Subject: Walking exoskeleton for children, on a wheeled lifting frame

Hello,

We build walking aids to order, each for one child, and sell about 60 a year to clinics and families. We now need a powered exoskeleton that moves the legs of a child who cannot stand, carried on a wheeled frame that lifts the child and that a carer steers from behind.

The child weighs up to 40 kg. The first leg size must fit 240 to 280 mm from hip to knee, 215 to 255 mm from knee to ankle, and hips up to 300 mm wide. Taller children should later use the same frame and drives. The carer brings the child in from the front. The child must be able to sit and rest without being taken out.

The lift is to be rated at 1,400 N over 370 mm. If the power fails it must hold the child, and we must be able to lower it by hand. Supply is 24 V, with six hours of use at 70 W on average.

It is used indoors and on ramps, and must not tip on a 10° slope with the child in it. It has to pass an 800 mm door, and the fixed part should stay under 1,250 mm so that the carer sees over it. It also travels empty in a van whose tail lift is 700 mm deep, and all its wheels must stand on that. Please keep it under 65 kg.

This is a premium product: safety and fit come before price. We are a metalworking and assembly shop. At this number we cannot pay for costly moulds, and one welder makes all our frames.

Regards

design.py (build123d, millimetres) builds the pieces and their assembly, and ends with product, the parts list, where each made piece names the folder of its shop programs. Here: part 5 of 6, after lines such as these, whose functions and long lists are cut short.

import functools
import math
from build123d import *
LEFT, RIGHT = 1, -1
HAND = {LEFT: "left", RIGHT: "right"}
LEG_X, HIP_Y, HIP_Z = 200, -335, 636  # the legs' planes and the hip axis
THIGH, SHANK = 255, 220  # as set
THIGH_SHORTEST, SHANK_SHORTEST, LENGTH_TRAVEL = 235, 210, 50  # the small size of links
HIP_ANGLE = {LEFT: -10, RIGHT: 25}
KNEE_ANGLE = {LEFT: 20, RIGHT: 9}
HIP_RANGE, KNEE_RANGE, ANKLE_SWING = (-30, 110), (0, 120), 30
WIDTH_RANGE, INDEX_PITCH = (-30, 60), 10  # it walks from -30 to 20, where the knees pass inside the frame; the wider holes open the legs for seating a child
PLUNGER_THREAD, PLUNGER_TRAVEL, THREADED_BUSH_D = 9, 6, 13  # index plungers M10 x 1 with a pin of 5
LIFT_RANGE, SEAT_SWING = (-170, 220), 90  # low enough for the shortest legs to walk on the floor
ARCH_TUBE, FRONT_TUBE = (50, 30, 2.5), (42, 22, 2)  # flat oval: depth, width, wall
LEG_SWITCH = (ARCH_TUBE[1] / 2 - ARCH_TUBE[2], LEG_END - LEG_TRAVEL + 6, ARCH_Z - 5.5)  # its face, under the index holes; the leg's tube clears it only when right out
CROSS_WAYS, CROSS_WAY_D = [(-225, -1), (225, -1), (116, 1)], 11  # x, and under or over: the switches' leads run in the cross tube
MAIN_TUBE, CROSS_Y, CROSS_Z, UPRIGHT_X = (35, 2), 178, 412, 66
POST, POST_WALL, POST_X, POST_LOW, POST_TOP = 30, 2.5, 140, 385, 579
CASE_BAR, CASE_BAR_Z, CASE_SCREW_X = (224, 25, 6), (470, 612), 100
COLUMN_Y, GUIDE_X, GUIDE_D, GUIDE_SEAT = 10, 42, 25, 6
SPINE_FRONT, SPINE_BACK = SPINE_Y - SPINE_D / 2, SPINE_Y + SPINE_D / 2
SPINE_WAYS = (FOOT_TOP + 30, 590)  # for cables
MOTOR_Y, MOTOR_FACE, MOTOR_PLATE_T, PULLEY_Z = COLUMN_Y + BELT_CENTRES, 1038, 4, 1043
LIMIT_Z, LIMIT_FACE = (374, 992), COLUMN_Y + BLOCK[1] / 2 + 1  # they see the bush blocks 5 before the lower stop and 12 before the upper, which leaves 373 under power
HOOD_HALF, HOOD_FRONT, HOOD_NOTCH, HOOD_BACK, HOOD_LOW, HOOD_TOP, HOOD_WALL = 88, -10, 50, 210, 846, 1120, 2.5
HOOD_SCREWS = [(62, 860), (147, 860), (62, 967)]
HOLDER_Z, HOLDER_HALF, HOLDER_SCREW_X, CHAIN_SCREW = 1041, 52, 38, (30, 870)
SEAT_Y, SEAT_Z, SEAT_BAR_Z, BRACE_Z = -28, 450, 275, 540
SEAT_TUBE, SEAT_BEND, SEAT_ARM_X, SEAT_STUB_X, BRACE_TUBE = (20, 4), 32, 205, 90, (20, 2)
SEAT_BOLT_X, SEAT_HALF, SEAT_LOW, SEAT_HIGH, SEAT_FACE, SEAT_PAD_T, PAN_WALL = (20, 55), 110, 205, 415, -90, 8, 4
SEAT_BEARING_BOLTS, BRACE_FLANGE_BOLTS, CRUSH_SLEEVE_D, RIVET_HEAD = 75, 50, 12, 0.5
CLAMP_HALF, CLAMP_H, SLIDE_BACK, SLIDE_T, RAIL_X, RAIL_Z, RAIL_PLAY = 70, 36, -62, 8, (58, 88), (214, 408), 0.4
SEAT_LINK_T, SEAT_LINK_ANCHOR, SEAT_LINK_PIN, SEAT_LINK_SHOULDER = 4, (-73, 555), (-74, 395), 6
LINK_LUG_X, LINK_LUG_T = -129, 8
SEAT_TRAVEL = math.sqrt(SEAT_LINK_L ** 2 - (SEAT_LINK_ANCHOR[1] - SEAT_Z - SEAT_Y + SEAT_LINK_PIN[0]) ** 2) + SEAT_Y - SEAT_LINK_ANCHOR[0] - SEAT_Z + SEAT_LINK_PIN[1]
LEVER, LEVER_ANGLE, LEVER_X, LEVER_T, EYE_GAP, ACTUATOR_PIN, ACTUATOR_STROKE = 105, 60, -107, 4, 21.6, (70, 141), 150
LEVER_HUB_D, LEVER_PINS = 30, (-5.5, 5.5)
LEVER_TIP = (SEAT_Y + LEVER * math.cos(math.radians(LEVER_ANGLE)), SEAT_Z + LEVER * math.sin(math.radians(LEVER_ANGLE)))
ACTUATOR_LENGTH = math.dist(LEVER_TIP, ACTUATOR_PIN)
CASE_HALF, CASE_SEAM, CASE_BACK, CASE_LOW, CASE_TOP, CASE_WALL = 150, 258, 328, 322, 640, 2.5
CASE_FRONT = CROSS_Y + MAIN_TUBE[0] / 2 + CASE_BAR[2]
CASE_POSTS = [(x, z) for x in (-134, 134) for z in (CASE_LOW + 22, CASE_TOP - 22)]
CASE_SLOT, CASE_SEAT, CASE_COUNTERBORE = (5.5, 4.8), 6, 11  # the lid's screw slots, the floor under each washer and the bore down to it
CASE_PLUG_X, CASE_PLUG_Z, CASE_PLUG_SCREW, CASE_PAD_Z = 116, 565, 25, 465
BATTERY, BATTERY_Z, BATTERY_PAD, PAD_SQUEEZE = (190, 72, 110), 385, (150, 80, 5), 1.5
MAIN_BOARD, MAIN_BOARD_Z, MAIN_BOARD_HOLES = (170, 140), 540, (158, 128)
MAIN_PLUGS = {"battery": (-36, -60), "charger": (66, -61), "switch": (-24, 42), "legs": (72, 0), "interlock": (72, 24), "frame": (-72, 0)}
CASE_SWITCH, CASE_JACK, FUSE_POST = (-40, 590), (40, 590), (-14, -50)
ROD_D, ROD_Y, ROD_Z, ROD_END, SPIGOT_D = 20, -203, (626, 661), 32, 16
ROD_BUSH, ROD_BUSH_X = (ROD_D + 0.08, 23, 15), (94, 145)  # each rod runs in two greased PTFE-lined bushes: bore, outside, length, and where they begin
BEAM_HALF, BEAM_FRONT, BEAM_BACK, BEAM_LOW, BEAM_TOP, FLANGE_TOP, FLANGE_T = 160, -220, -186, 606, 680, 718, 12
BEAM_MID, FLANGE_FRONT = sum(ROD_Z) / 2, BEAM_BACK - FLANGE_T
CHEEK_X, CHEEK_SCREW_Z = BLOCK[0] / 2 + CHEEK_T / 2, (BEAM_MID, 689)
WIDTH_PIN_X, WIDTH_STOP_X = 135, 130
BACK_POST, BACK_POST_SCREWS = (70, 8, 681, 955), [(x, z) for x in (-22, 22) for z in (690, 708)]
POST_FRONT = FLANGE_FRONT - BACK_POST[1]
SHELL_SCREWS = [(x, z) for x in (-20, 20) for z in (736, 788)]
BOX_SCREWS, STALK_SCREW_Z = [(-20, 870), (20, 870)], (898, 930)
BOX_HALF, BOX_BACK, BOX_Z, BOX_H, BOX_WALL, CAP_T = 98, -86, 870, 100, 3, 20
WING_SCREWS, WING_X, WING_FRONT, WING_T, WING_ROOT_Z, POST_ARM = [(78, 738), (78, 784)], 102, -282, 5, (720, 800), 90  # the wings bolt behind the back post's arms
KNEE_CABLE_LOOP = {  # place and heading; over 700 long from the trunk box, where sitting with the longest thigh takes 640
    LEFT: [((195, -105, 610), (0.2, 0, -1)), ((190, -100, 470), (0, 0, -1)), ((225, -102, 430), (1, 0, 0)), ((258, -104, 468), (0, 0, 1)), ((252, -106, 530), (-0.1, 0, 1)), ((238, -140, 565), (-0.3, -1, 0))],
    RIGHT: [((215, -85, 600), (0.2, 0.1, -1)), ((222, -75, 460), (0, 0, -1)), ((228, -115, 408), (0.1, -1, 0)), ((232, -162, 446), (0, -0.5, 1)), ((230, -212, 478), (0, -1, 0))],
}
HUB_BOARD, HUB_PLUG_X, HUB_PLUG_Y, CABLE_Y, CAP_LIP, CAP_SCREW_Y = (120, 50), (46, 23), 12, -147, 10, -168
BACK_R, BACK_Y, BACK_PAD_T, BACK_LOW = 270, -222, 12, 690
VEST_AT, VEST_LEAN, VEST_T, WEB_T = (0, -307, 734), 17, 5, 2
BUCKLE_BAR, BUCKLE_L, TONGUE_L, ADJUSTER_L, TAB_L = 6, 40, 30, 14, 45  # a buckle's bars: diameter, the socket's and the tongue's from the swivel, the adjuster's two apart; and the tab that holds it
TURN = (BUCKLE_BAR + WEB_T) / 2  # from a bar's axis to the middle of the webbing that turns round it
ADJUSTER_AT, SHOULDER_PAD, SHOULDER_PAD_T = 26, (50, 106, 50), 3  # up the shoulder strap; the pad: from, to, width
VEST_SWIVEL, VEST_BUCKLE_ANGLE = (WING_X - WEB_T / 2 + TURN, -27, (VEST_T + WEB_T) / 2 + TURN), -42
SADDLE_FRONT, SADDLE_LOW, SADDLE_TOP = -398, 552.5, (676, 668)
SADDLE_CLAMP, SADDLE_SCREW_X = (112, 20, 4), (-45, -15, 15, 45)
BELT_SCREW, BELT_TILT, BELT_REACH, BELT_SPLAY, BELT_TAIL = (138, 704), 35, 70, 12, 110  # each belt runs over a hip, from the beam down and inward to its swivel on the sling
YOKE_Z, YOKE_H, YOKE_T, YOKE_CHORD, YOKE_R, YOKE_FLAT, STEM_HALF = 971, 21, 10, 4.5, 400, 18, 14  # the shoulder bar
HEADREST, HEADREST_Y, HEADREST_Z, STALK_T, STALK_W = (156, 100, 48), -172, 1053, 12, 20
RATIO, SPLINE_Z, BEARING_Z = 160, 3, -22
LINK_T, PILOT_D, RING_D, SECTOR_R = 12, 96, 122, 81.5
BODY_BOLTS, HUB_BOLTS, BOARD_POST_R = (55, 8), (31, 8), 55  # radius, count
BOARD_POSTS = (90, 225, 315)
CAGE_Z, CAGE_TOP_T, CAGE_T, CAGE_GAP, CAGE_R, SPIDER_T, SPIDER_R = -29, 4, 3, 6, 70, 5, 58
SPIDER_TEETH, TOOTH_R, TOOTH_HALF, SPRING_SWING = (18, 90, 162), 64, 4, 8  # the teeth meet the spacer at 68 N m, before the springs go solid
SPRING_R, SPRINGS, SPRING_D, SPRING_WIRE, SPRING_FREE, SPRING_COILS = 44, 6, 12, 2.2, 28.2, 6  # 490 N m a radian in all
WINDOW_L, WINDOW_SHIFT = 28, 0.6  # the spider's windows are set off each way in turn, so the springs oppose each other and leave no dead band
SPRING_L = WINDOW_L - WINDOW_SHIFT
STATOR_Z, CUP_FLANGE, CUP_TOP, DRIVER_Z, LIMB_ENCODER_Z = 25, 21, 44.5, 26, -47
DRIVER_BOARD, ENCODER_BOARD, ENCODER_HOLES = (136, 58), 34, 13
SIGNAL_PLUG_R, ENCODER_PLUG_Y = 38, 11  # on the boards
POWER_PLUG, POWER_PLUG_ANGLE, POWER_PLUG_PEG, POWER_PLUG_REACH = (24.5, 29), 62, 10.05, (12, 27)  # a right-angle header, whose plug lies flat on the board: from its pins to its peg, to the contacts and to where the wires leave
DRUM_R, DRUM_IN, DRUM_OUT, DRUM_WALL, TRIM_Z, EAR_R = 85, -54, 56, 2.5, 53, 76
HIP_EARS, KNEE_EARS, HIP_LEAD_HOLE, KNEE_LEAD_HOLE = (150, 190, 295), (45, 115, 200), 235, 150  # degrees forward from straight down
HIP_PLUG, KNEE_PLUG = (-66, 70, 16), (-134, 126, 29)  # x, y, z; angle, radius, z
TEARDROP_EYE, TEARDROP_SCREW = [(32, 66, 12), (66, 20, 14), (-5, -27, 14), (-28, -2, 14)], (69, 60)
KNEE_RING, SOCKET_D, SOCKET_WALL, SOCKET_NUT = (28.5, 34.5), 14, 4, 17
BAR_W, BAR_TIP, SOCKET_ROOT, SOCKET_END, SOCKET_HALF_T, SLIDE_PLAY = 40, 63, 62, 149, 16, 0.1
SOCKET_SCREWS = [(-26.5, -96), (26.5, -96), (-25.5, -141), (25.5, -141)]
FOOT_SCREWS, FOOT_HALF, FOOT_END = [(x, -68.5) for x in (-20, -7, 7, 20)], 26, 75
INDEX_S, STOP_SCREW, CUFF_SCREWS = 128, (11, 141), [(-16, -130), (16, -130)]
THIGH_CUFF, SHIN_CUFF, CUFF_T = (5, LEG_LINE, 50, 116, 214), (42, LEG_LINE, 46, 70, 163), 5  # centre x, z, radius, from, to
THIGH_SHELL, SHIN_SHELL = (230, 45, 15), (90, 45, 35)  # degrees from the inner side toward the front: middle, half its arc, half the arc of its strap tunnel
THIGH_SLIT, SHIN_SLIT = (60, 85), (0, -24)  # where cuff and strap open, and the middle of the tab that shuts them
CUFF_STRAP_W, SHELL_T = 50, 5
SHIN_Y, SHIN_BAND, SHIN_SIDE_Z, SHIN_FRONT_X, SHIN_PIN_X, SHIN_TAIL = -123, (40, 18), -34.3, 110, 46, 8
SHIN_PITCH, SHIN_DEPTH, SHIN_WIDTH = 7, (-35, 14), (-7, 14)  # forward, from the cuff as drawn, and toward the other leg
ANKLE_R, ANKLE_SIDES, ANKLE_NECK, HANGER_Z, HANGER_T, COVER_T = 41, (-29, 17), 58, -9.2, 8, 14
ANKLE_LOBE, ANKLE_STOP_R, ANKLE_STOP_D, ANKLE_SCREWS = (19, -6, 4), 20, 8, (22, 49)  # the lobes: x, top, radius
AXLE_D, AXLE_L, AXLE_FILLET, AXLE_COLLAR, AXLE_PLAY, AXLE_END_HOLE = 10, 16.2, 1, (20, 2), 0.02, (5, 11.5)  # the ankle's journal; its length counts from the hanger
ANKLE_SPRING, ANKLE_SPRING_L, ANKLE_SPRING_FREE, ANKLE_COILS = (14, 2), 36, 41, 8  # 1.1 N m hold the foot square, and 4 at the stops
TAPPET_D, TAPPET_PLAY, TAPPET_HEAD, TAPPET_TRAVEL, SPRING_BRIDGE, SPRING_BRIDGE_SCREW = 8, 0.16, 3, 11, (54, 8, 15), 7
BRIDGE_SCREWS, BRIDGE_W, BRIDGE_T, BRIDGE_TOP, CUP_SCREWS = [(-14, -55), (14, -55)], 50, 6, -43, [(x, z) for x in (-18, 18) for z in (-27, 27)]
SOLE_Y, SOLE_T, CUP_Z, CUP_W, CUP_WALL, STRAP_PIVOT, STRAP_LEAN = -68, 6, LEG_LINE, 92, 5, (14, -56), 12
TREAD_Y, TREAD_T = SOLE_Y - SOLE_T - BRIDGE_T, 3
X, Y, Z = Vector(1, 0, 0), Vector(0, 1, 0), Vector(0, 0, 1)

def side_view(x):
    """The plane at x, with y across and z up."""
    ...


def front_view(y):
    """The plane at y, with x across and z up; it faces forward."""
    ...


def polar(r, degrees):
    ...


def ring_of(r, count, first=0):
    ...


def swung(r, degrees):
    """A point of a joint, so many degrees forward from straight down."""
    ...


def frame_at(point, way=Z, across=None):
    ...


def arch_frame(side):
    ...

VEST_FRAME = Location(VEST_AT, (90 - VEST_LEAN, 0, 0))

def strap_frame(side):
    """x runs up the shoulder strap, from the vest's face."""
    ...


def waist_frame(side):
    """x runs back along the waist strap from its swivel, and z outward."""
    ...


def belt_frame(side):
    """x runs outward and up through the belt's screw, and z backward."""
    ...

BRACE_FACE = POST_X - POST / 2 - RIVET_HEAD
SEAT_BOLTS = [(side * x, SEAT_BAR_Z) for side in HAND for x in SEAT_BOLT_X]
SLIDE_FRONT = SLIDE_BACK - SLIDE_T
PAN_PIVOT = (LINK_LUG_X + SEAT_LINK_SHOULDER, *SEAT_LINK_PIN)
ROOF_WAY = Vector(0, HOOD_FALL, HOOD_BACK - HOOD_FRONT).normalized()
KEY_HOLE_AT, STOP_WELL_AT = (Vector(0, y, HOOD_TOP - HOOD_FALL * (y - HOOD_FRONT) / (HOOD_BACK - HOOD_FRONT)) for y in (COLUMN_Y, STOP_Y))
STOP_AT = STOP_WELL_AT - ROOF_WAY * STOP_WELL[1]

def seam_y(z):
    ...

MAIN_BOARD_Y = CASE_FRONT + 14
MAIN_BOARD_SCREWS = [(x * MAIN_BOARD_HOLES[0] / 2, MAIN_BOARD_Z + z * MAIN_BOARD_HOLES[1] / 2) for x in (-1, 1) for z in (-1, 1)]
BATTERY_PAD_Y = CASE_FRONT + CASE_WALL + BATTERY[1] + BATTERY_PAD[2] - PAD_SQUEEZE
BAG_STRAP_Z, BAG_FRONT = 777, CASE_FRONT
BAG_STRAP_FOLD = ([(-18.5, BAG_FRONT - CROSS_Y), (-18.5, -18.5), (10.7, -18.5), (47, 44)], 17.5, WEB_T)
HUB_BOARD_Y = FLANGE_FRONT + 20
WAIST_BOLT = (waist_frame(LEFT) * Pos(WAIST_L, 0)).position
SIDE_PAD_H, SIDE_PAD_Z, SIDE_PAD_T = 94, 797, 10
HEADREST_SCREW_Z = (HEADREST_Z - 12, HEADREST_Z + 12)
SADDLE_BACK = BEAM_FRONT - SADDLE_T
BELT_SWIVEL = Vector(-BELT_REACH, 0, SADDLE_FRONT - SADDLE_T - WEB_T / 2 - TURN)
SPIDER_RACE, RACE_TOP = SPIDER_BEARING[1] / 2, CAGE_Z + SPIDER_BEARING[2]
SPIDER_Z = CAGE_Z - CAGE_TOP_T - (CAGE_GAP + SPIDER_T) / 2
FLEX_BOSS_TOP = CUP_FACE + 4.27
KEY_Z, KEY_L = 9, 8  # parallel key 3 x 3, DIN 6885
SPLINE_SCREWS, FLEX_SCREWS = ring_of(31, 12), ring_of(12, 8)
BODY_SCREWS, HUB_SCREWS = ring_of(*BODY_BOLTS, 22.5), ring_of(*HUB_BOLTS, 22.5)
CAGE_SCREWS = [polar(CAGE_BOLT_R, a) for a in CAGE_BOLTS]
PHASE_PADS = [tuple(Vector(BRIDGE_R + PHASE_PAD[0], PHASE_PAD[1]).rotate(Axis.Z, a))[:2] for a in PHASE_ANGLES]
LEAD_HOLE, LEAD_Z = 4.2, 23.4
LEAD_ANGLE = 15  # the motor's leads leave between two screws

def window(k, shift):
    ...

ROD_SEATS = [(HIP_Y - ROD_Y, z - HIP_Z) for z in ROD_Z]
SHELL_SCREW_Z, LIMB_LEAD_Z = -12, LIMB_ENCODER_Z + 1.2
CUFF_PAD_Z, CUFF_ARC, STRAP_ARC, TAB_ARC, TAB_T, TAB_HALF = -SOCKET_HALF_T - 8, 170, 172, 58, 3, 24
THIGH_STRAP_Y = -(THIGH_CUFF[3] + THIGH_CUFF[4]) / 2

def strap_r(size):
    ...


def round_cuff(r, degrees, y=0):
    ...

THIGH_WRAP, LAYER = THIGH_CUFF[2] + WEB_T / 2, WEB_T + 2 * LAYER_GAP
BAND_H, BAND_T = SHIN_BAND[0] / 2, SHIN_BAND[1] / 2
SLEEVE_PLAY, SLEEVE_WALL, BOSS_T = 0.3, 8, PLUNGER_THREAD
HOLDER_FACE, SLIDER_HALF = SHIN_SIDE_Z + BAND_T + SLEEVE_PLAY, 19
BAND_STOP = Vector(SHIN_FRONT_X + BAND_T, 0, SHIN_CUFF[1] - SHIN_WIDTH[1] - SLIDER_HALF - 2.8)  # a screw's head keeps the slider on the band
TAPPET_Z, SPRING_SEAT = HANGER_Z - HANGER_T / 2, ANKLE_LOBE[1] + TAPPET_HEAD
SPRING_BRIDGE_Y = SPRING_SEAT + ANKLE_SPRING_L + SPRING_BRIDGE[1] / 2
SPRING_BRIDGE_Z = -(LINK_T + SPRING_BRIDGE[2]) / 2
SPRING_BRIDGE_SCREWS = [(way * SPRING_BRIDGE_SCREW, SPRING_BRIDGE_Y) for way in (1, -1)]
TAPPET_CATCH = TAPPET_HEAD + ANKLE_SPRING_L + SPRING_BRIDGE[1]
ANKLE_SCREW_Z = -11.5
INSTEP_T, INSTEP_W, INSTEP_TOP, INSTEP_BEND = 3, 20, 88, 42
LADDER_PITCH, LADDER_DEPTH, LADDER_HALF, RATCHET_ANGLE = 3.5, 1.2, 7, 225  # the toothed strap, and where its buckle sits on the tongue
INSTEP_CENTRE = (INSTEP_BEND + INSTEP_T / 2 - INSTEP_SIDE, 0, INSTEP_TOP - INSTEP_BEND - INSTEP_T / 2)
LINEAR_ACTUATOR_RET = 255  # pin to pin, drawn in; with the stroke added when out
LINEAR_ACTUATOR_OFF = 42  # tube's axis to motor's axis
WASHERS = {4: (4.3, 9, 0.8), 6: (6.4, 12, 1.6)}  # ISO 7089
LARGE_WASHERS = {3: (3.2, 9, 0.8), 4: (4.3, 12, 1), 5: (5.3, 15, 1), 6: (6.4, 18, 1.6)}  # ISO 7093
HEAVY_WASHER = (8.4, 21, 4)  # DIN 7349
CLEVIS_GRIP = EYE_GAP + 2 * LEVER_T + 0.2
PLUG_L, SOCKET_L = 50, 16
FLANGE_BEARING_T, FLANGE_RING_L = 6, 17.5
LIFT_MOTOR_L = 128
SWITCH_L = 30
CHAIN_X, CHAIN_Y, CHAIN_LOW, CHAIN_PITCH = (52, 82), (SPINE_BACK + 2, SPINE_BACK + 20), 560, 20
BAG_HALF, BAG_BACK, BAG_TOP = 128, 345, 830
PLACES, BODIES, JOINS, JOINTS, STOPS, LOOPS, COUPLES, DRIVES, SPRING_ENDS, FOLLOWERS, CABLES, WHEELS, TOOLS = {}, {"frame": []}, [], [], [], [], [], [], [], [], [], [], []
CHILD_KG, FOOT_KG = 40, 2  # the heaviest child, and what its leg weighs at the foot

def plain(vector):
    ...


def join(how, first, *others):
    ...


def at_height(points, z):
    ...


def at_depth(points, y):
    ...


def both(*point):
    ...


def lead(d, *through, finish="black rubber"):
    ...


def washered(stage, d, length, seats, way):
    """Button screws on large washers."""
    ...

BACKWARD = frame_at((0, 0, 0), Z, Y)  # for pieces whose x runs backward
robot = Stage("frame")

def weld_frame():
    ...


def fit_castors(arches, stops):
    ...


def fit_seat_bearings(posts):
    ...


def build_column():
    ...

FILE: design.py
def fit_seat(posts):
    brace = robot.aside()
    brace.put("Post brace", frame_at((0, SEAT_Y, BRACE_Z), X))
    for side in HAND:
        brace.put("Brace flange", frame_at((side * BRACE_FACE, SEAT_Y, BRACE_Z), -side * X, Z), side * X, 30)
    robot.fit(brace, "post brace", -Y, 60)
    for side in HAND:
        robot.screws("Button screw M4x16", [(side * (BRACE_FACE - 4), SEAT_Y, BRACE_Z + way * BRACE_FLANGE_BOLTS / 2) for way in (1, -1)], -side * X)
        join("press", robot.put("Post plug", Pos(side * POST_X, SEAT_Y, POST_TOP), Z, 20), posts[side])
    seat, arms = robot.on("seat"), {}
    for side in HAND:
        arms[side] = seat.put("Seat arm", Location((0, SEAT_Y, 0), (0, 0, 90 - 90 * side)), side * X, 110, turn={"at": [0, SEAT_Y, SEAT_Z], "axis": [1, 0, 0], "angle": -100})
        seat.screws("Set screw M5x5", [(side * (POST_X + POST / 2 + FLANGE_RING_L - 4), SEAT_Y, SEAT_Z + 15)], Z)
    lever, cheeks = seat.aside(), (LEVER_X - EYE_GAP / 2 - LEVER_T, LEVER_X + EYE_GAP / 2)
    hub = lever.put("Lever hub", frame_at((LEVER_X, SEAT_Y, SEAT_Z), X, Y))
    for side, x in zip((-1, 1), cheeks):
        join("weld", hub, lever.put("Lever cheek", frame_at((x, SEAT_Y, SEAT_Z), X, Vector(0, *polar(1, LEVER_ANGLE))), side * X, 20))
    seat.fit(lever, "seat lever", X, 34, turn={"at": [0, SEAT_Y, SEAT_Z], "axis": [1, 0, 0], "angle": -LEVER_ANGLE})
    for u in LEVER_PINS:
        join("press", seat.put("Spring pin", Pos(LEVER_X + u, SEAT_Y, SEAT_Z + LEVER_HUB_D / 2), path=[[0, 0, -40], [60, 0, 0], [0, -100, 0]]), hub, arms[RIGHT])
    seat.put("Seat clamp", frame_at((0, SLIDE_BACK, SEAT_BAR_Z), Y, X), -Y)
    seat.put("Seat slide", Location(front_view(SLIDE_BACK)), -Y)
    seat.screws("Countersunk screw M6x60", at_depth(SEAT_BOLTS, SLIDE_FRONT), -Y)
    seat.screws("Lock nut M6", at_depth(SEAT_BOLTS, SEAT_Y + SEAT_TUBE[0] / 2), Y, 8.5)
    top = robot.aside("seat pan")
    pan = top.put("Seat pan")
    join("press", pan, *top.screws("Insert M4x8", [PAN_PIVOT], -X))
    join("glue", pan, top.put("Seat cushion", Location(front_view(SEAT_FACE)), -Y))
    robot.fit(top, "seat pan", path=[[0, 0, RAIL_Z[0] - SEAT_HIGH - 2], [0, -100, 0]])
    link, anchor = robot.on("seat link"), Vector(LINK_LUG_X + SEAT_LINK_SHOULDER / 2, *SEAT_LINK_ANCHOR)
    link.put("Seat link", frame_at(anchor - X * SEAT_LINK_T / 2, X, Vector(0, *SEAT_LINK_PIN) - Vector(0, *SEAT_LINK_ANCHOR)), -Y, 40)
    robot.screws("Link screw", [(LINK_LUG_X, *SEAT_LINK_ANCHOR)], X, 25)
    robot.on(top.body).screws("Link screw", [PAN_PIVOT], -X, 25)
    along = Vector(0, LEVER_TIP[0] - ACTUATOR_PIN[0], LEVER_TIP[1] - ACTUATOR_PIN[1]).normalized()
    case = robot.on("actuator", frame_at((LEVER_X, *ACTUATOR_PIN), along, X.cross(along)))
    rod, out = case.on("actuator rod"), ACTUATOR_LENGTH - LINEAR_ACTUATOR_RET
    unit = robot.step([case.lay("Actuator housing"), case.lay("Actuator motor"), rod.lay("Actuator rod", Pos(0, 0, out))], Y, 65)
    for stage, (y, z) in ((robot, ACTUATOR_PIN), (seat, LEVER_TIP)):
        stage.screws("Clevis pin", [(cheeks[0], y, z)], -X, 40)
        stage.put("Circlip 5", frame_at((cheeks[0] + CLEVIS_GRIP, y, z), X, -Y), Y, 12)
    seat.joint("seat", "hinge", "frame", (POST_X, SEAT_Y, SEAT_Z), -X, (0, SEAT_SWING), after={f"{hand} hip": 90 - HIP_ANGLE[side] for side, hand in HAND.items()})
    top.joint("seat slide", "slide", "seat", (0, SLIDE_BACK - SLIDE_T / 2, SEAT_BAR_Z), -Z)
    link.joint("seat link", "hinge", "frame", anchor, X)
    case.joint("actuator swing", "hinge", "frame", (0, 0, 0), Y)
    rod.joint("actuator stroke", "slide", "actuator", (0, 0, LINEAR_ACTUATOR_RET), Z, (round(-out, 1), round(ACTUATOR_STROKE - out, 1)), holds_by=unit[::2])
    LOOPS.extend([{"between": [rod.body, "seat"], "at": [LEVER_X, *LEVER_TIP], "axis": [1, 0, 0]}, {"between": [link.body, top.body], "at": [anchor.X, *SEAT_LINK_PIN], "axis": [1, 0, 0]}])
    DRIVES.append({"joint": "seat", "by": unit[::2], "rated": 135, "peak": 160, "speed": 9, "brake": True})  # raised: 1500 N on an arm of 90; its worm locks
    TOOLS.append({"on": pan, "at": plain((0, SEAT_FACE, SEAT_Z + HIP_Y - SEAT_Y + SEAT_TRAVEL)), "payload_kg": CHILD_KG})  # under the hips, once it is up
    return case

def build_joint(name, hand, carrier, limb, plate, ears, lead_hole, f):
    """One drive module on its fixed plate. carrier and limb share the joint's frame, and limb is turned as it stands."""
    rotor, output, flip = carrier.on(f"{name} rotor"), limb.on(f"{name} output"), Rot(0, 90 - 90 * f, 0)
    ears = [swung(EAR_R, f * a) for a in ears]
    carrier.put(plate, flip)
    carrier.put("Joint body", way=-Z, travel=40)
    limb.put("Inner clamp ring", way=-Z, travel=40)
    carrier.step([carrier.lay("Output bearing outer", Pos(0, 0, BEARING_Z)), limb.lay("Output bearing inner", Pos(0, 0, BEARING_Z))], -Z, 30)
    limb.put("Output hub", way=-Z, travel=30)
    join("press", carrier.put("Outer clamp ring", way=-Z, travel=30), carrier.put("Lip seal", Pos(0, 0, -28.5), -Z, 20))
    carrier.screws("Countersunk screw M4x35", at_height(BODY_SCREWS, -28.5), -Z)
    core = limb.aside()
    core.put("Cage top", Pos(0, 0, CAGE_Z - CAGE_TOP_T))
    race = core.bearing(61807, output.body, Pos(0, 0, CAGE_Z))
    spider = core.on(output.body).put("Spring spider", way=-Z, travel=30)
    join("press", spider, race[1])
    core.on(output.body).put("Shaft circlip", Pos(0, 0, RACE_TOP), in_place="opened")
    limb.fit(core, f"{name} spider", -Z, 30)
    limb.screws("Countersunk screw M3x25", at_height(HUB_SCREWS, CAGE_Z - CAGE_TOP_T), -Z)
    flex = output.put("Flexspline", Pos(0, 0, SPLINE_Z), Z, 40)
    output.put("Flexspline washer", Pos(0, 0, FLEX_BOSS_TOP), Z, 40)
    output.screws("Flexspline screw", at_height(FLEX_SCREWS, FLEX_BOSS_TOP + 1.5), Z, 60)
    carrier.put("Circular spline", Pos(0, 0, SPLINE_Z), Z, 30)
    mid, floor = SPIDER_Z + SPIDER_T / 2, CAGE_Z - CAGE_TOP_T - CAGE_GAP - CAGE_T
    seats = [window(k, WINDOW_SHIFT / 2) * frame_at((0, -SPRING_L / 2, mid), Y) for k in range(SPRINGS)]
    for k, (spring, seat) in enumerate(zip(limb.put_all("Joint spring", seats, -Z, 20), seats)):
        ends = [limb.point((seat * Pos(0, 0, z)).position) for z in (0, SPRING_L)][::(-1) ** k]
        SPRING_ENDS.append({"copy": spring, "from": [output.body, ends[0]], "to": [limb.body, ends[1]], "window": True})
    spacer = limb.put("Cage spacer", Pos(0, 0, floor + CAGE_T), -Z, 20)
    join("glue", limb.put("Cage bottom", Pos(0, 0, floor), -Z, 20), limb.put("Encoder magnet", Pos(0, 0, floor - 1), -Z, 20))
    limb.screws("Countersunk screw M3x16", at_height(CAGE_SCREWS, floor), -Z)

    motor = carrier.aside()
    shaft = motor.on(rotor.body)
    flange = motor.put("Motor flange")
    front = motor.bearing(6801, rotor.body, Pos(0, 0, 18.7))
    armature = shaft.aside()
    spindle = armature.put("Rotor shaft")
    magnets = armature.put("Magnet rotor", Pos(0, 0, STATOR_Z), -Z, 40)
    join("glue", spindle, magnets, armature.put("Encoder magnet", Pos(0, 0, 40), Z, 20))
    motor.fit(armature, f"{name} armature", Z, 40)
    shaft.put("Shaft key", Pos(0, 2.7, KEY_Z), Y, 10)
    wave = shaft.put("Wave generator", Pos(0, 0, SPLINE_Z), -Z, 30)
    shaft.screws("Rotor washer", [Z * SPLINE_Z], -Z)
    shaft.screws("Rotor screw", [Z * (SPLINE_Z - 1)], -Z)
    cup = motor.aside()
    housing = cup.put("Motor cup")
    back = cup.bearing(688, rotor.body, Pos(0, 0, 37.5), -Z, 40)
    stator = cup.put("Stator", Pos(0, 0, STATOR_Z), -Z, 40)
    radial = Vector(polar(1, LEAD_ANGLE))
    join("glue", housing, stator, cup.put("Lead sleeve", frame_at(radial * 25.1 + Z * LEAD_Z, radial), radial, 20))
    join("press", spindle, front[1], back[1])
    join("press", flange, front[0])
    motor.fit(cup, f"{name} motor cup", Z, 40)
    carrier.fit(motor, f"{name} motor", Z, 30)
    carrier.screws("Cap screw M3x25", at_height(SPLINE_SCREWS, CUP_FLANGE), Z)
    carrier.put("Encoder board", Pos(0, 0, CUP_TOP), Z, 20)
    carrier.screws("Cap screw M2.5x5", at_height(ring_of(ENCODER_HOLES, 2), CUP_TOP + 1), Z)
    posts = [polar(BOARD_POST_R, a) for a in BOARD_POSTS]
    carrier.screws("Standoff", at_height(posts, LINK_T / 2), Z)
    carrier.put("Board guard", way=Z, travel=50)
    carrier.put("Driver board", Pos(0, 0, DRIVER_Z), Z, 40)
    carrier.screws("Button screw M3x6", at_height(posts, DRIVER_Z + 1.6), Z)

    socket = limb.aside()
    socket.put("Link socket")
    socket.put("Socket back", way=-Z, travel=20)
    socket.screws("Countersunk screw M4x20", at_height(SOCKET_SCREWS, -SOCKET_HALF_T), -Z)
    limb.fit(socket, f"{name} socket", -Y, 30)
    limb.screws("Cap screw M5x25", at_height(FOOT_SCREWS, floor), -Z)

    kind = name.split()[1]
    shell = carrier.aside()
    skin = shell.put(f"{hand.title()} {kind} shell")
    join("press", skin, *shell.screws("Insert M3x6", at_height(ears, LINK_T / 2), -Z))
    if kind == "hip":
        mouth, out, corner, inward = Vector(f * HIP_PLUG[0], *HIP_PLUG[1:]), -f * X, Z, 38.5
        join("glue", skin, shell.put(f"{hand.title()} hip trim", travel=20))
        shell.screws("Tapping screw 2.9x9.5", [(f * TEARDROP_SCREW[0], TEARDROP_SCREW[1], TRIM_Z + 2)], Z)
    else:
        mouth, out = Vector(*swung(KNEE_PLUG[1], f * KNEE_PLUG[0]), KNEE_PLUG[2]), Vector(swung(1, f * KNEE_PLUG[0]))
        corner, inward = Z.cross(out), 48
        join("glue", skin, shell.put("Knee ring", travel=20))
    shell.put(f"Panel nut M{SOCKET_D}", frame_at(mouth - out * SOCKET_WALL, -out, corner), path=[plain(Vector(shell.way(-out)) * inward), plain(Vector(shell.way(-Z)) * 70)])
    shell.step([shell.lay(piece, frame_at(mouth, out)) for piece in ("Joint socket", "Joint plug")], out, 30)
    carrier.fit(shell, f"{name} shell", Z, 80)
    lid = carrier.aside()
    lid.put(f"{hand.title()} {kind} lid")
    lid.put("Encoder board", Pos(0, 0, LIMB_ENCODER_Z), Z, 60)
    lid.screws("Tapping screw 2.2x6.5", at_height(ring_of(ENCODER_HOLES, 2), LIMB_ENCODER_Z + 1), Z)
    carrier.fit(lid, f"{name} lid", -Z, 60)
    carrier.screws("Cap screw M3x25", at_height(ears, SHELL_SCREW_Z), -Z, 70)

    way = f if kind == "hip" else -f
    rotor.joint(rotor.body, "hinge", carrier.body, (0, 0, STATOR_Z), way * Z)
    span, angle = (HIP_RANGE, HIP_ANGLE[-f]) if kind == "hip" else (KNEE_RANGE, KNEE_ANGLE[-f])
    output.joint(name, "hinge", carrier.body, (0, 0, BEARING_Z + 6.5), way * Z, [end - angle for end in span])
    clear = {"after": {f"{hand} hip": -HIP_ANGLE[-f]}} if HIP_ANGLE[-f] < 0 else {}  # the heel of the leg that stands back is close to the stowed seat
    limb.joint(f"{name} spring", "hinge", output.body, (0, 0, (CAGE_Z + RACE_TOP) / 2), way * Z, (-SPRING_SWING, SPRING_SWING), **clear)
    STOPS.extend({"joint": f"{name} spring", "at": end, "between": [spacer, spider]} for end in (-SPRING_SWING, SPRING_SWING))
    COUPLES.append({"follows": rotor.body, "drive": name, "ratio": -RATIO, "between": [wave, flex], "unit": True})
    DRIVES.append({"joint": name, "by": [stator, magnets], "rated": 20, "peak": 60, "speed": 180})  # 0.16 N m x 160 at 78 %; 4800 rpm

    # leads: socket to driver, driver to motor and to both encoders
    board, down = DRIVER_Z + 1.6, Vector(swung(1, f * lead_hole))
    facing = Vector(polar(1, 90 + f * (90 - POWER_PLUG_ANGLE)))
    inlet = [carrier.via(Vector(-f * POWER_PLUG[0], POWER_PLUG[1], board + 5) + facing * reach, -facing) for reach in POWER_PLUG_REACH[::-1]]
    bend = carrier.via((-f * 36, 67, 26), (f * 0.1, -0.4, 1)) if kind == "hip" else carrier.via(mouth - out * 46 + Z * 2, Z * 0.1 - out)
    lead(4, carrier.via(mouth - out * SOCKET_L, -out), bend, *inlet)
    for pad, aside in zip(PHASE_PADS, ring_of(0.9, 3, 210)):
        start = Z.cross(radial) * aside[0] + Z * (LEAD_Z + aside[1])
        lead(1.5, carrier.via(start + radial * 22.9, radial), carrier.via(start + radial * 33, radial), carrier.via(Vector(pad) * 0.9 + Z * 21, Vector(pad) - radial * 33), carrier.via((*pad, DRIVER_Z), Z), finish="red silicone")
    lead(3, carrier.via((0, -ENCODER_PLUG_Y, CUP_TOP + 3), -Y), carrier.via((0, -27, CUP_TOP + 2), (0, -1, -0.4)), carrier.via((0, -SIGNAL_PLUG_R, board + 4), -Z), finish="grey plastic")
    low = LIMB_LEAD_Z
    lead(3, carrier.via((0, -ENCODER_PLUG_Y, LIMB_ENCODER_Z + 2.5), -Y), carrier.via((f * 24 * (1 if lead_hole < 180 else -1), -14, low), (f if lead_hole < 180 else -f, 1, 0)), carrier.via(down * 44 + Z * low, down), carrier.via(down * 66 + Z * low, down),
         *[carrier.via(down * (EAR_R - 1) + Z * z, Z) for z in (-36, 0, 28)], carrier.via(down * 64 + Z * 38, -down), carrier.via((0, SIGNAL_PLUG_R, board + 4), -Z), finish="grey plastic")
    return carrier.via(mouth + out * PLUG_L, -out), carrier.via(mouth + out * (PLUG_L + 25), -out)


def telescope(name, upper, lower, spare, f):
    """The stop screw and index plunger that keep a bar in its socket; it stands so much longer than its shortest."""
    span = (-spare, LENGTH_TRAVEL - spare)
    stop = upper.screws("Button screw M4x16", [(-f * STOP_SCREW[0], -STOP_SCREW[1], SOCKET_HALF_T)], Z)[0]
    knob = upper.plunger(f"{name} pin", "Black", (0, -INDEX_S, SOCKET_HALF_T), Z)
    bar = next(copy for copy in BODIES[lower] if " bar-" in copy)
    upper.on(lower).joint(f"{name} length", "slide", upper.body, (0, -INDEX_S, 0), -Y, span, after={f"{name} pin": PLUNGER_TRAVEL}, holds_by=[knob, bar])
    STOPS.extend({"joint": f"{name} length", "at": end, "between": [bar, stop]} for end in span)


def build_ankle(ankle, hand, f):
    foot, under = ankle.on(f"{hand} foot"), HANGER_Z - HANGER_T
    bar = ankle.put("Shank bar")
    for way in (1, -1):
        join("press", bar, ankle.put("Ankle bush", frame_at((0, 0, way * (LINK_T / 2 + 1)), -way * Z), way * Z, 20))
    hanger = foot.aside()
    lobes = hanger.put("Foot hanger", Pos(0, 0, under))
    join("press", lobes, hanger.put("Dowel 8x20", Pos(0, -ANKLE_STOP_R, under), Z, 20))
    hanger.put("Ankle axle", Pos(0, 0, HANGER_Z), Z, 30)
    hanger.screws("Thin nut M12x1", [(0, 0, under)], -Z, 20)
    foot.fit(hanger, f"{hand} hanger", -Z, 30)
    washered(foot, 5, 10, [(0, 0, HANGER_Z + AXLE_L)], Z)
    pack = ankle.aside()
    bridge = pack.put("Spring bridge", Pos(0, SPRING_BRIDGE_Y, SPRING_BRIDGE_Z))
    for way, end in ((f, "toe"), (-f, "heel")):
        name, face = f"{hand} {end} tappet", Vector(way * ANKLE_LOBE[0], ANKLE_LOBE[1], TAPPET_Z)
        slide, seat = pack.on(name), face + Y * TAPPET_HEAD
        spring = slide.put("Ankle spring", frame_at(seat, Y), -Y, 20)
        tappet = slide.put("Ankle tappet", frame_at(face, Y), -Y, 60)
        clip = slide.put("Circlip 6", frame_at(face + Y * TAPPET_CATCH, Y, Z), -Z, 15)
        slide.joint(name, "slide", ankle.body, face + Y * (TAPPET_CATCH - SPRING_BRIDGE[1] / 2), Y, (0, TAPPET_TRAVEL))
        STOPS.append({"joint": name, "at": 0, "between": [clip, bridge]})
        FOLLOWERS.append({"joint": name, "between": [tappet, lobes], "toward": -1})
        SPRING_ENDS.append({"copy": spring, "from": [name, ankle.point(seat)], "to": [ankle.body, ankle.point(seat + Y * ANKLE_SPRING_L)]})
    ankle.fit(pack, f"{hand} ankle springs", -Z, 30)
    ankle.screws("Cap screw M4x25", at_height(SPRING_BRIDGE_SCREWS, SPRING_BRIDGE_Z - SPRING_BRIDGE[2] / 2), -Z)
    ankle.put("Ankle shell", travel=40)
    ankle.put("Ankle lid", way=-Z, travel=40)
    ankle.screws("Tapping screw 2.9x25", [(0, y, ANKLE_SCREW_Z) for y in ANKLE_SCREWS], -Z, 45)
    cup, pivot = foot.aside(), Vector(f * STRAP_PIVOT[0], STRAP_PIVOT[1], CUP_Z)
    join("glue", cup.put("Shoe bridge", BACKWARD), cup.put("Bridge cover", Pos(0, 0, HANGER_Z + BRIDGE_T), Z, 20), cup.put("Tread", Location(front_view(TREAD_Y)), -Y, 20))
    cradle = cup.put("Shoe cradle", Location((0, 0, CUP_Z), (0, 90 - 90 * f, 0)), Y, 40)
    cup.screws("Countersunk screw M4x12", [(x, SOLE_Y, CUP_Z + z) for x, z in CUP_SCREWS], Y, 45)
    for way in (1, -1):
        join("press", cradle, *cup.screws("Insert M3x4", [pivot + Z * way * CUP_W / 2], way * Z))
    over = cup.on(place=frame_at(pivot, Vector(polar(1, 90 - f * STRAP_LEAN)), Z))
    tongue = over.put("Instep tongue", travel=60)
    _, buckle = over.step([over.lay("Instep strap"), over.lay("Ratchet buckle", Pos(INSTEP_CENTRE) * Rot(0, -RATCHET_ANGLE, 0))], Z, 110)
    join("sew", buckle, tongue)
    for way in (1, -1):
        washered(cup, 3, 8, [pivot + Z * way * (CUP_W / 2 + INSTEP_T)], way * Z)
    foot.fit(cup, f"{hand} cradle", way=-Y, travel=60)
    foot.screws("Button screw M5x12", at_height(BRIDGE_SCREWS, HANGER_Z + BRIDGE_T), Z, 35)
    foot.joint(f"{hand} ankle", "hinge", ankle.body, (0, 0, 0), f * Z, (-ANKLE_SWING, ANKLE_SWING))
    TOOLS.append({"on": cradle, "at": foot.point((0, SOLE_Y, CUP_Z)), "payload_kg": FOOT_KG})


def fit_cuff(stage, kind, size, shell, slit, y, f, holder):
    """The foam lines the shell, the strap goes round both, and the tab shuts it."""
    hand = Rot(0, 0, 90 - 90 * f)
    axis, opening = hand * Pos(size[0], f * y, size[1]), Rot(0, 180 - slit[0], 0)
    centre = axis * Pos(round_cuff(SHELL_T / 2, shell[0]) if kind == "Shin" else round_cuff(LAYER, shell[0] + 90))
    band = stage.put(f"{kind} cuff", hand * Pos(size[0], -f * (size[3] + size[4]) / 2, size[1]) * opening, Y, 80)
    join("glue", band, holder)
    strap = stage.put(f"{kind} strap", centre * opening if kind == "Shin" else axis, in_place="threaded")
    join("tie", strap, holder)
    closure = stage.aside(place=centre)
    if kind == "Shin":
        loop = closure.put("Strap loop", Rot(0, -slit[0], 0) * Pos(0, 0, -strap_r(size) - WEB_T - TAB_T / 2))
        tab = closure.put("Shin tab", Rot(0, -slit[1], 0) * Rot(0, 0, 180), in_place="threaded")
        join("tie", tab, loop)
    else:
        tab = closure.put("Thigh tab", Rot(0, -slit[1], 0))
    stage.on(place=centre).fit(closure, f"{stage.body} tab", round_cuff(1, slit[1]), 30)
    join("sew", strap, tab)


def fit_shin_support(shank, hand, f):
    holder = shank.put(f"{hand.title()} shin holder", way=-Z, travel=30)
    shank.screws("Countersunk screw M5x16", at_height(CUFF_SCREWS, HOLDER_FACE), -Z, 40)
    inlet, face = Vector(f * SHIN_PIN_X, SHIN_Y, HOLDER_FACE), Vector(f * (SHIN_FRONT_X + BAND_T + SLEEVE_PLAY), SHIN_Y, SHIN_CUFF[1])
    join("press", holder, shank.put("Threaded bush", Pos(inlet), Z, 20))
    level_with = Pos(0, SHIN_Y) * Rot(0, 0, 90 - 90 * f)
    support = shank.aside(f"{hand} shin cuff")
    arm, slider = support.on(f"{hand} shin band"), support.put("Shin slider", level_with)
    join("press", slider, support.put("Threaded bush", frame_at(face, f * X), f * X, 20))
    fit_cuff(support, "Shin", SHIN_CUFF, SHIN_SHELL, SHIN_SLIT, SHIN_Y, f, slider)
    band = arm.put("Shin band", level_with, Z, 70)
    stop = arm.on(place=level_with).screws("Tapping screw 2.9x9.5", [BAND_STOP], X)[0]
    knobs = [support.plunger(f"{hand} shin width pin", "Teal", face + f * X * BOSS_T, f * X)]
    shank.fit(support, f"{hand} shin support", f * X, 130)
    knobs.append(shank.plunger(f"{hand} shin depth pin", "Teal", inlet + Z * BOSS_T, Z))
    for name, stage, on, at, way, span, knob, more in (("width", support, arm, face, -Z, SHIN_WIDTH, knobs[0], {}), ("depth", arm, shank, inlet, f * X, SHIN_DEPTH, knobs[1], {"comes_out": True})):
        stage.joint(f"{hand} shin {name}", "slide", on.body, at, way, span, after={f"{hand} shin {name} pin": PLUNGER_TRAVEL}, holds_by=[knob, band], **more)
    STOPS.extend({"joint": f"{hand} shin {name}", "at": at, "between": pair} for name, at, pair in (("width", SHIN_WIDTH[0], [band, slider]), ("width", SHIN_WIDTH[1], [stop, slider]), ("depth", SHIN_DEPTH[0], [band, holder])))


def build_leg(side):
    hand, f = HAND[side], -side
    hip = robot.aside(f"{hand} hip", frame_at((side * LEG_X, HIP_Y, HIP_Z), side * X, side * Y))
    thigh = hip.on(f"{hand} thigh", Rot(0, 0, f * HIP_ANGLE[side]))
    knee = thigh.aside(f"{hand} knee", Pos(0, -THIGH))
    shank = knee.on(f"{hand} shank", Rot(0, 0, -f * KNEE_ANGLE[side]))
    ankle = shank.aside(f"{hand} ankle", Pos(0, -SHANK))
    plugs = [build_joint(f"{hand} hip", hand, hip, thigh, "Hip plate", HIP_EARS, HIP_LEAD_HOLE, f), build_joint(f"{hand} knee", hand, knee, shank, "Thigh bar", KNEE_EARS, KNEE_LEAD_HOLE, f)]
    build_ankle(ankle, hand, f)
    shank.fit(ankle, f"{hand} ankle", -Y, 90)
    telescope(f"{hand} shank", shank, ankle.body, SHANK - SHANK_SHORTEST, f)
    fit_shin_support(shank, hand, f)
    rods = hip.put_all("Width rod", [frame_at((f * x, y, -LEG_X), Z, Y) for x, y in ROD_SEATS], -Z, 20)
    hip.screws("Heavy washer", [(f * x, y, LINK_T / 2) for x, y in ROD_SEATS], Z)
    hip.screws("Button screw M8x20", [(f * x, y, LINK_T / 2 + HEAVY_WASHER[2]) for x, y in ROD_SEATS], Z)
    robot.fit(hip, f"{hand} hip", side * X, 140)
    thigh = robot.on(thigh.body, thigh.frame)
    thigh.fit(knee, f"{hand} lower leg", -Y, 70)
    telescope(f"{hand} thigh", thigh, knee.body, THIGH - THIGH_SHORTEST, f)
    bracket = thigh.put(f"{hand.title()} thigh bracket", way=-Z, travel=30)
    thigh.screws("Cap screw M5x16", at_height(CUFF_SCREWS, CUFF_PAD_Z), -Z, 70)
    fit_cuff(thigh, "Thigh", THIGH_CUFF, THIGH_SHELL, THIGH_SLIT, THIGH_STRAP_Y, f, bracket)
    pelvis = robot.on("carriage")
    stop = pelvis.screws("Cap screw M4x12", [(side * WIDTH_STOP_X, ROD_Y, BEAM_TOP)], Z)[0]
    knob = pelvis.plunger(f"{hand} width pin", "Teal", (side * WIDTH_PIN_X, ROD_Y, BEAM_LOW), -Z)
    robot.on(hip.body).joint(f"{hand} width", "slide", "carriage", (side * WIDTH_PIN_X, ROD_Y, ROD_Z[0]), side * X, WIDTH_RANGE, after={f"{hand} hip": 90 - HIP_ANGLE[side], f"{hand} width pin": PLUNGER_TRAVEL}, holds_by=[knob, rods[0]])
    STOPS.extend({"joint": f"{hand} width", "at": end, "between": [rods[1], stop]} for end in WIDTH_RANGE)
    # the hub feeds hip and knee; each cable hangs in a loop that allows the whole range
    outer = robot.on(hip.body)
    start = [[pelvis.via((side * x, HUB_BOARD_Y + 12, BOX_Z - HUB_PLUG_Y), Y), pelvis.via((side * x, CABLE_Y, BOX_Z - BOX_H / 2), -Z)] for x in HUB_PLUG_X]
    lead(7, *start[0], pelvis.via((side * 96, -136, 762), (side, 0.1, -0.7)), outer.via((side * 186, -140, 700), (side, -0.5, 0)), *plugs[0][::-1])
    loop = [outer.via((side * x, y, z), (side * u, v, w)) for (x, y, z), (u, v, w) in KNEE_CABLE_LOOP[side]]
    lead(7, *start[1], pelvis.via((side * 104, -122, 730), (side, 0, -1)), *loop, *plugs[1][::-1])


def fit_swivel_buckle(stage, name, socket, tongue, cloth):
    """Socket and tongue at their frames, and the tab by which the socket is sewn to the cloth."""
    unit = stage.aside()
    pair = unit.step([unit.lay(f"{name} buckle", socket), unit.lay("Buckle tongue", tongue)])
    tab = unit.put("Buckle tab", socket * Pos(-BUCKLE_L, 0), in_place="threaded")
    stage.on(place=socket).fit(unit, pair[0].lower(), Z, 50)
    join("tie", tab, pair[0])
    join("sew", tab, cloth)
    return pair[1]


def fit_saddle(pelvis):
    saddle = pelvis.put("Saddle", BACKWARD, -Y, 200)
    pelvis.put("Saddle clamp", Location(front_view(SADDLE_BACK)) * Pos(0, BEAM_MID), Z, 80)
    pelvis.screws("Countersunk screw M4x20", [(x, SADDLE_BACK - SADDLE_CLAMP[2], BEAM_MID) for x in SADDLE_SCREW_X], -Y)
    join("glue", saddle, pelvis.put("Saddle pad", BACKWARD, Z, 130))
    TOOLS.append({"on": saddle, "at": [0, HIP_Y, SADDLE_LOW], "payload_kg": CHILD_KG - 2 * FOOT_KG})
    back, out = (Vector(x, 0, z) for x, z in (polar(1, 90 - BELT_SPLAY), polar(1, -BELT_SPLAY)))
    for side in HAND:
        run = pelvis.on(place=belt_frame(side))
        tongue = fit_swivel_buckle(run, "Belt", frame_at(BELT_SWIVEL, -Z, X), frame_at(BELT_SWIVEL, out, back), saddle)
        join("tie", run.put("Pelvic belt", in_place="threaded"), tongue)
        washered(pelvis, 5, 12, [(side * BELT_SCREW[0], FLANGE_FRONT - WEB_T, BELT_SCREW[1])], -Y)


def fit_harness(pelvis, bar):
    vest, halves = pelvis.aside(place=VEST_FRAME), {}
    fastener = vest.put("Zip")
    for side in HAND:
        halves[side] = vest.put("Vest half", Rot(0, 90 - 90 * side, 0), side * X, 30)
        join("sew", halves[side], fastener)
    pelvis.fit(vest, "vest", -Y)
    for side, half in halves.items():
        socket = VEST_FRAME * Location((side * VEST_SWIVEL[0], *VEST_SWIVEL[1:]), (0, 0, 90 - side * (90 - VEST_BUCKLE_ANGLE)))
        tongue = fit_swivel_buckle(pelvis, "Vest", socket, waist_frame(side), half)
        join("tie", pelvis.put("Waist strap", waist_frame(side), in_place="threaded"), tongue)
        on_bolt = lambda x: [(side * x, WAIST_BOLT.Y, WAIST_BOLT.Z)]
        pelvis.screws("Countersunk screw M5x16", on_bolt(WING_X + WING_T), side * X)
        for piece, x in (("Large washer M5", WING_X - WEB_T), ("Lock nut M5", WING_X - WEB_T - LARGE_WASHERS[5][2])):  # from above, behind the back rest
            pelvis.put(piece, frame_at(*on_bolt(x), -side * X), path=[[-side * 10, 0, 0], [0, 0, 130], [side * 90, 0, 0]])
        run = pelvis.on(place=strap_frame(side))
        lock = run.aside(place=Pos(ADJUSTER_AT, 0, TURN + WEB_T / 2))
        adjuster, tab = lock.put("Strap adjuster"), lock.put("Buckle tab", in_place="threaded")
        run.fit(lock, adjuster.lower(), Z, 30)
        sleeve = run.put("Shoulder pad", Location((sum(SHOULDER_PAD[:2]) / 2, 0, 0), (0, 0, 90)), Z, 60)
        strap = run.put("Shoulder strap", in_place="threaded")
        join("sew", tab, half)
        join("tie", tab, adjuster)
        join("tie", strap, adjuster, bar)
        join("tie", sleeve, strap)


def build_trunk():
    pelvis = robot.on("carriage")
    beam = pelvis.aside()
    extrusion = beam.put("Pelvic beam")
    for side in HAND:
        for x in ROD_BUSH_X:
            join("press", extrusion, *beam.screws("Rod bush", [(side * x, ROD_Y, z) for z in ROD_Z], side * X, 80))
    pelvis.fit(beam, "pelvic beam", -Y)
    pelvis.screws("Cap screw M6x45", both(CHEEK_X, BEAM_FRONT, CHEEK_SCREW_Z[0]), -Y)
    pelvis.screws("Cap screw M6x25", both(CHEEK_X, FLANGE_FRONT, CHEEK_SCREW_Z[1]), -Y)
    for side in HAND:
        build_leg(side)
    post, wings = pelvis.aside(), {}
    post.put("Back post", Location(front_view(FLANGE_FRONT)))
    for side, hand in HAND.items():
        wings[side] = post.put(f"{hand.title()} wing", frame_at((0, 0, 0), Y, -X), side * X, 70)
        post.screws("Button screw M6x12", [(side * x, FLANGE_FRONT + WING_T, z) for x, z in WING_SCREWS], Y)
    pelvis.fit(post, "back post", Z)
    pelvis.screws("Cap screw M6x20", at_depth(BACK_POST_SCREWS, POST_FRONT), -Y)
    box = pelvis.aside()
    housing = box.put("Trunk box", Pos(0, 0, BOX_Z))
    join("press", housing, *box.screws("Insert M5x9", at_depth(BOX_SCREWS, FLANGE_FRONT), -Y))
    join("glue", housing, box.put("Cable grommet", Pos(0, 0, BOX_Z - BOX_H / 2), -Z, 20))
    box.put("Hub board", frame_at((0, HUB_BOARD_Y, BOX_Z), Y, X), X, 170)
    for side in HAND:
        box.put("Trunk cap", frame_at((side * BOX_HALF, 0, BOX_Z), side * X, Y), side * X, 50)
        box.screws("Tapping screw 2.9x9.5", [(side * (BOX_HALF - CAP_LIP / 2), CAP_SCREW_Y, BOX_Z - BOX_H / 2)], -Z)
    pelvis.fit(box, "trunk box", Z, 160)
    pelvis.screws("Countersunk screw M5x16", at_depth(BOX_SCREWS, POST_FRONT), -Y)
    rest = pelvis.aside()
    rest.put("Headrest", Location(front_view(HEADREST_Y)) * Pos(0, HEADREST_Z))
    rest.put("Headrest stalk", Location(side_view(0)), Y, 30)
    rest.screws("Button screw M5x20", [(0, HEADREST_Y + STALK_T, z) for z in HEADREST_SCREW_Z], Y)
    pelvis.fit(rest, "headrest", Z, 160)
    yoke = pelvis.put("Shoulder bar", Location(front_view(POST_FRONT)), -Y)
    pelvis.screws("Button screw M5x30", [(0, POST_FRONT - YOKE_T, z) for z in STALK_SCREW_Z], -Y)
    fit_saddle(pelvis)
    back, rolled = pelvis.aside(), Location(front_view(BACK_Y - BACK_R)) * Pos(0, BACK_LOW)
    shell = back.put("Back shell", rolled)
    join("press", shell, *back.screws("Insert M5x9", at_depth(SHELL_SCREWS, POST_FRONT), Y))
    join("glue", shell, back.put("Back pad", rolled, -Y))
    pelvis.fit(back, "back rest", path=[[0, -20, 0], [0, -100, 25]])
    pelvis.screws("Cap screw M5x16", at_depth(SHELL_SCREWS, FLANGE_FRONT), Y)
    for side in HAND:
        join("glue", wings[side], pelvis.put("Wing pad", Location(side_view(side * (WING_X - SIDE_PAD_T / 2) - SIDE_PAD_T / 2)), -Y))
        join("glue", wings[side], pelvis.put("Side pad", frame_at((side * (WING_X + WING_T + SIDE_PAD_T / 2), 0, SIDE_PAD_Z), Y, side * X), -Y))
    fit_harness(pelvis, yoke)


def panel_part(stage, piece, d, at, way, wall):
    stage.put(piece, frame_at(at, way), way, 60)
    stage.put(f"Panel nut M{d}", frame_at(Vector(at) - way * wall, -way), -way, 50)

def fit_covers(uprights):
    hood = robot.aside()
    join("snap", hood.put("Hood"), hood.put("Hole plug", frame_at(KEY_HOLE_AT, ROOF_WAY), ROOF_WAY, 20))
    hood.put("Tablet holder", frame_at((0, HOOD_BACK, HOLDER_Z), Z, Y), Y)
    hood.screws("Button screw M4x16", both(HOLDER_SCREW_X, HOOD_BACK + 6, HOLDER_Z), Y, 50)
    hood.screws("Lock nut M4", both(HOLDER_SCREW_X, HOOD_BACK - HOOD_WALL, HOLDER_Z), -Y)
    panel_part(hood, "Stop button", 22, STOP_AT, ROOF_WAY, HOOD_WALL)
    robot.fit(hood, "hood", Z, 260)
    for side in HAND:
        robot.screws("Button screw M4x8", [(side * HOOD_HALF, y, z) for y, z in HOOD_SCREWS], side * X)
    case, inside = robot.aside(), CASE_FRONT + CASE_WALL
    join("press", case.put("Case front"), *case.screws("Insert M4x8", [(x, seam_y(z), z) for x, z in CASE_POSTS], Y))
    for side in HAND:
        place = frame_at((side * CASE_PLUG_X, CASE_FRONT, CASE_PLUG_Z), -Y, X)
        case.step([case.lay("Case socket", place), case.lay("Case plug", place)], -Y, 30)
        case.screws("Tapping screw 2.9x9.5", [(side * CASE_PLUG_X, CASE_FRONT - 3, CASE_PLUG_Z + z) for z in (-CASE_PLUG_SCREW, CASE_PLUG_SCREW)], -Y)
    robot.fit(case, "case", Y, 150)
    robot.screws("Button screw M5x10", [(side * CASE_SCREW_X, inside, z) for side in HAND for z in CASE_BAR_Z], Y)
    robot.put("Main board", frame_at((0, MAIN_BOARD_Y, MAIN_BOARD_Z), Y, -X), Y)
    robot.screws("Tapping screw 2.9x9.5", at_depth(MAIN_BOARD_SCREWS, MAIN_BOARD_Y + 1.6), Y)
    robot.put("Battery", Pos(0, inside + BATTERY[1] / 2, BATTERY_Z), Y)
    lid = robot.aside()
    join("glue", lid.put("Case lid"), lid.put("Battery pad", frame_at((0, BATTERY_PAD_Y, BATTERY_Z), -Y, X), -Y, 50))
    panel_part(lid, "Main switch", 19, (CASE_SWITCH[0], CASE_BACK, CASE_SWITCH[1]), Y, CASE_WALL)
    panel_part(lid, "Charging socket", 12, (CASE_JACK[0], CASE_BACK, CASE_JACK[1]), Y, CASE_WALL)
    robot.fit(lid, "case lid", Y)
    for k, (x, z) in enumerate(CASE_POSTS, 1):  # each washer goes down its deep bore on its screw
        screw, head = robot.aside(), (x, seam_y(z) + CASE_SEAT + WASHERS[4][2], z)
        screw.screws("Cap screw M4x16", [head], Y)
        screw.screws("Washer M4", [head], -Y, 20)
        robot.fit(screw, f"case lid screw {k}", Y, 110)
    bag, (start, end) = robot.put("Bag", way=Y, travel=180), (Vector(x, 0, z) for x, z in BAG_STRAP_FOLD[0][-2:])
    run = (end - start).normalized()
    out = Y.cross(run)
    for side in HAND:
        place = frame_at((side * UPRIGHT_X, CROSS_Y, BAG_STRAP_Z), Y, side * X)
        strap = robot.put("Bag strap", place, in_place="tied")
        join("sew", strap, bag, robot.on(place=place).put("Bag buckle", frame_at(end - run * 14 + out * WEB_T / 2, out, Y), out, 20))
        join("tie", strap, uprights[side])
        join("sew", bag, robot.put("Cord lock", Pos(side * (BAG_HALF + 7), 300, 768), side * X, 20))


def wire_frame(actuator, clips):
    via, ride, face = robot.via, robot.on("carriage").via, MAIN_BOARD_Y + 12
    board = lambda x, z: via((x, face, MAIN_BOARD_Z + z), -Y)
    lead(6, via((MAIN_PLUGS["battery"][0], 256, BATTERY_Z + BATTERY[2] / 2), Z), via((MAIN_PLUGS["battery"][0], 256, 452), Z), board(*MAIN_PLUGS["battery"]), finish="red silicone")
    lead(5, via((CASE_SWITCH[0], CASE_BACK - 34, CASE_SWITCH[1]), -Y), board(*MAIN_PLUGS["switch"]))
    lead(4, via((CASE_JACK[0], CASE_BACK - 20, CASE_JACK[1]), -Y), via((60, 270, 530), -Z), board(*MAIN_PLUGS["charger"]))
    for side, name in zip(HAND, ("legs", "frame")):
        lead(8, via((side * CASE_PLUG_X, CASE_FRONT + 14, CASE_PLUG_Z), Y), via((side * 94, 256, CASE_PLUG_Z - 10), -side * X), board(*MAIN_PLUGS[name]))
    x, y, out = sum(CHAIN_X) / 2, sum(CHAIN_Y) / 2, CASE_FRONT - 36
    main, motor, stop, riding = clips
    lead(8, via((CASE_PLUG_X, out, CASE_PLUG_Z), -Y), via((90, 134, 600), (-0.5, 0, 1)), via((68, 128, 680), (-0.4, -0.1, 1)), via(main - Z * 15, Z), via(main + Z * 8, Z), via((main.X, y + 2, 884), Z), via((42, y + 1, 908), X), via((x, y, 882), -Z), via((x, y, CHAIN_LOW), -Z),
         via((x + 10, y, 440), -Z), via((92, 64, 408), -Y), via((98, 34, 450), Z), ride(riding - Z * 25, Z), ride(riding + Z * 15, Z), ride((92, -36, 762), (0, -1, 0.5)), ride((70, -94, 776), (-1, -0.5, 0)), ride((16, -126, 778), (-0.5, -0.7, 0.4)),
         ride((0, CABLE_Y, BOX_Z - BOX_H / 2), Z), ride((0, HUB_BOARD_Y + 12, BOX_Z - HUB_PLUG_Y), -Y))
    plug = lambda dz: via((-CASE_PLUG_X, out, CASE_PLUG_Z + dz), -Y)
    lead(6, plug(5), via((-92, 140, 590), (1, -0.3, 1)), via((-72, 132, 640), Z), via((-40, 112, 740), (0.4, -0.3, 1)), via(motor - Z * 15, Z), via(motor + Z * 8, Z), via((0, MOTOR_Y, MOTOR_FACE - LIFT_MOTOR_L), Z))
    lead(4, plug(6), via((-92, 146, 596), (1, -0.3, 1)), via((-74, 142, 640), Z), via((-54, 112, 740), (0.25, -0.3, 1)), via(stop - Z * 15, Z), via(stop + Z * 8, Z), via((-22, 126, 876), (0.3, 0.6, 1)), via((0, 152, 960), Z), via(STOP_AT - ROOF_WAY * 47, ROOF_WAY))
    lead(5, plug(-5), via((-CASE_PLUG_X - 4, 138, 520), -Z), via((-CASE_PLUG_X - 32, 140, 220), -Z), via((-CASE_PLUG_X - 30, 126, 130), (0.15, -0.2, -1)), via((-CASE_PLUG_X - 8, 112, 110), X), actuator.via((-LINEAR_ACTUATOR_OFF * 0.9, 0, -6), Z))
    lead(3, plug(0), via((-60, 122, 574), X), via((0, SPINE_BACK, SPINE_WAYS[1] + 3), -Y), via((0, 70, 640), Z), via((0, 79, 960), Z), via((0, LIMIT_FACE + 30, LIMIT_Z[1]), -Y))
    lead(3, plug(-2), via((-60, 118, 570), X), via((-3, SPINE_BACK, SPINE_WAYS[1] - 2), -Y), via((-8, 70, 560), -Z), via((0, 79, LIMIT_Z[0] + 30), -Z), via((0, LIMIT_FACE + 30, LIMIT_Z[0]), -Y))
    lead(3, plug(2), via((-60, 126, 570), X), via((3, SPINE_BACK, SPINE_WAYS[1] - 2), -Y), via((16, 66, 540), -Z), via((16, 66, 360), -Z), via((0, 66, 230), -Z), via((0, SPINE_BACK, SPINE_WAYS[0]), Y), via((0, 114, 170), -Z), via((0, 84, 138.6), -Y), via((0, COLUMN_Y + 36, 138.6), -Y))
    outlet, skin = CROSS_WAYS[-1][0], MAIN_TUBE[0] / 2
    for side in HAND:  # from each front leg's switch along the arch, through the cross tube, to the left case plug
        arm, inlet, y = robot.on(place=arch_frame(side)).via, side * CROSS_WAYS[1][0], CROSS_Y + side * 1.6
        beside = [arm((-side * (ARCH_TUBE[1] / 2 + 2), u, LEG_SWITCH[2]), Y) for u in (-190, -140)]
        lead(3, arm((-side * (LEG_SWITCH[0] + SWITCH_L), *LEG_SWITCH[1:]), -side * X), arm((-side * (SWITCH_L + 24), LEG_SWITCH[1] + 16, LEG_SWITCH[2]), Y), *beside, via((inlet + side * 6, CROSS_Y - 18, CROSS_Z - 34), Y - Z * 0.3),
             via((inlet, CROSS_Y, CROSS_Z - skin), Z), via((inlet - side * 24, y, CROSS_Z), -side * X), via((outlet + side * 24, y, CROSS_Z), -side * X), via((outlet, y, CROSS_Z + skin), Z),
             via((outlet + side * 2, out - 22, CASE_PLUG_Z - 30), Z), via((CASE_PLUG_X + side * 2, out, CASE_PLUG_Z - 6), Y))
    lead(4, via((CASE_PLUG_X, CASE_FRONT + 14, CASE_PLUG_Z + 12), Y), via((94, 250, CASE_PLUG_Z + 8), -X), board(*MAIN_PLUGS["interlock"]))


ARCHES, LEG_STOPS, POSTS, UPRIGHTS = weld_frame()
fit_castors(ARCHES, LEG_STOPS)
fit_seat_bearings(POSTS)
CLIPS = build_column()
ACTUATOR = fit_seat(POSTS)
build_trunk()
fit_covers(UPRIGHTS)
wire_frame(ACTUATOR, CLIPS)


# ================================================================ materials and bought parts
BLUE, BLACK, DARK, TEAL, GREEN = "#0f5a96 paint", "#1d1d1f plastic", "#2a2a2d paint", "#19c2b0 plastic", "#14b587 paint"
ANODISED, CLOTH = "#202022 anodised", "#161618 fabric"
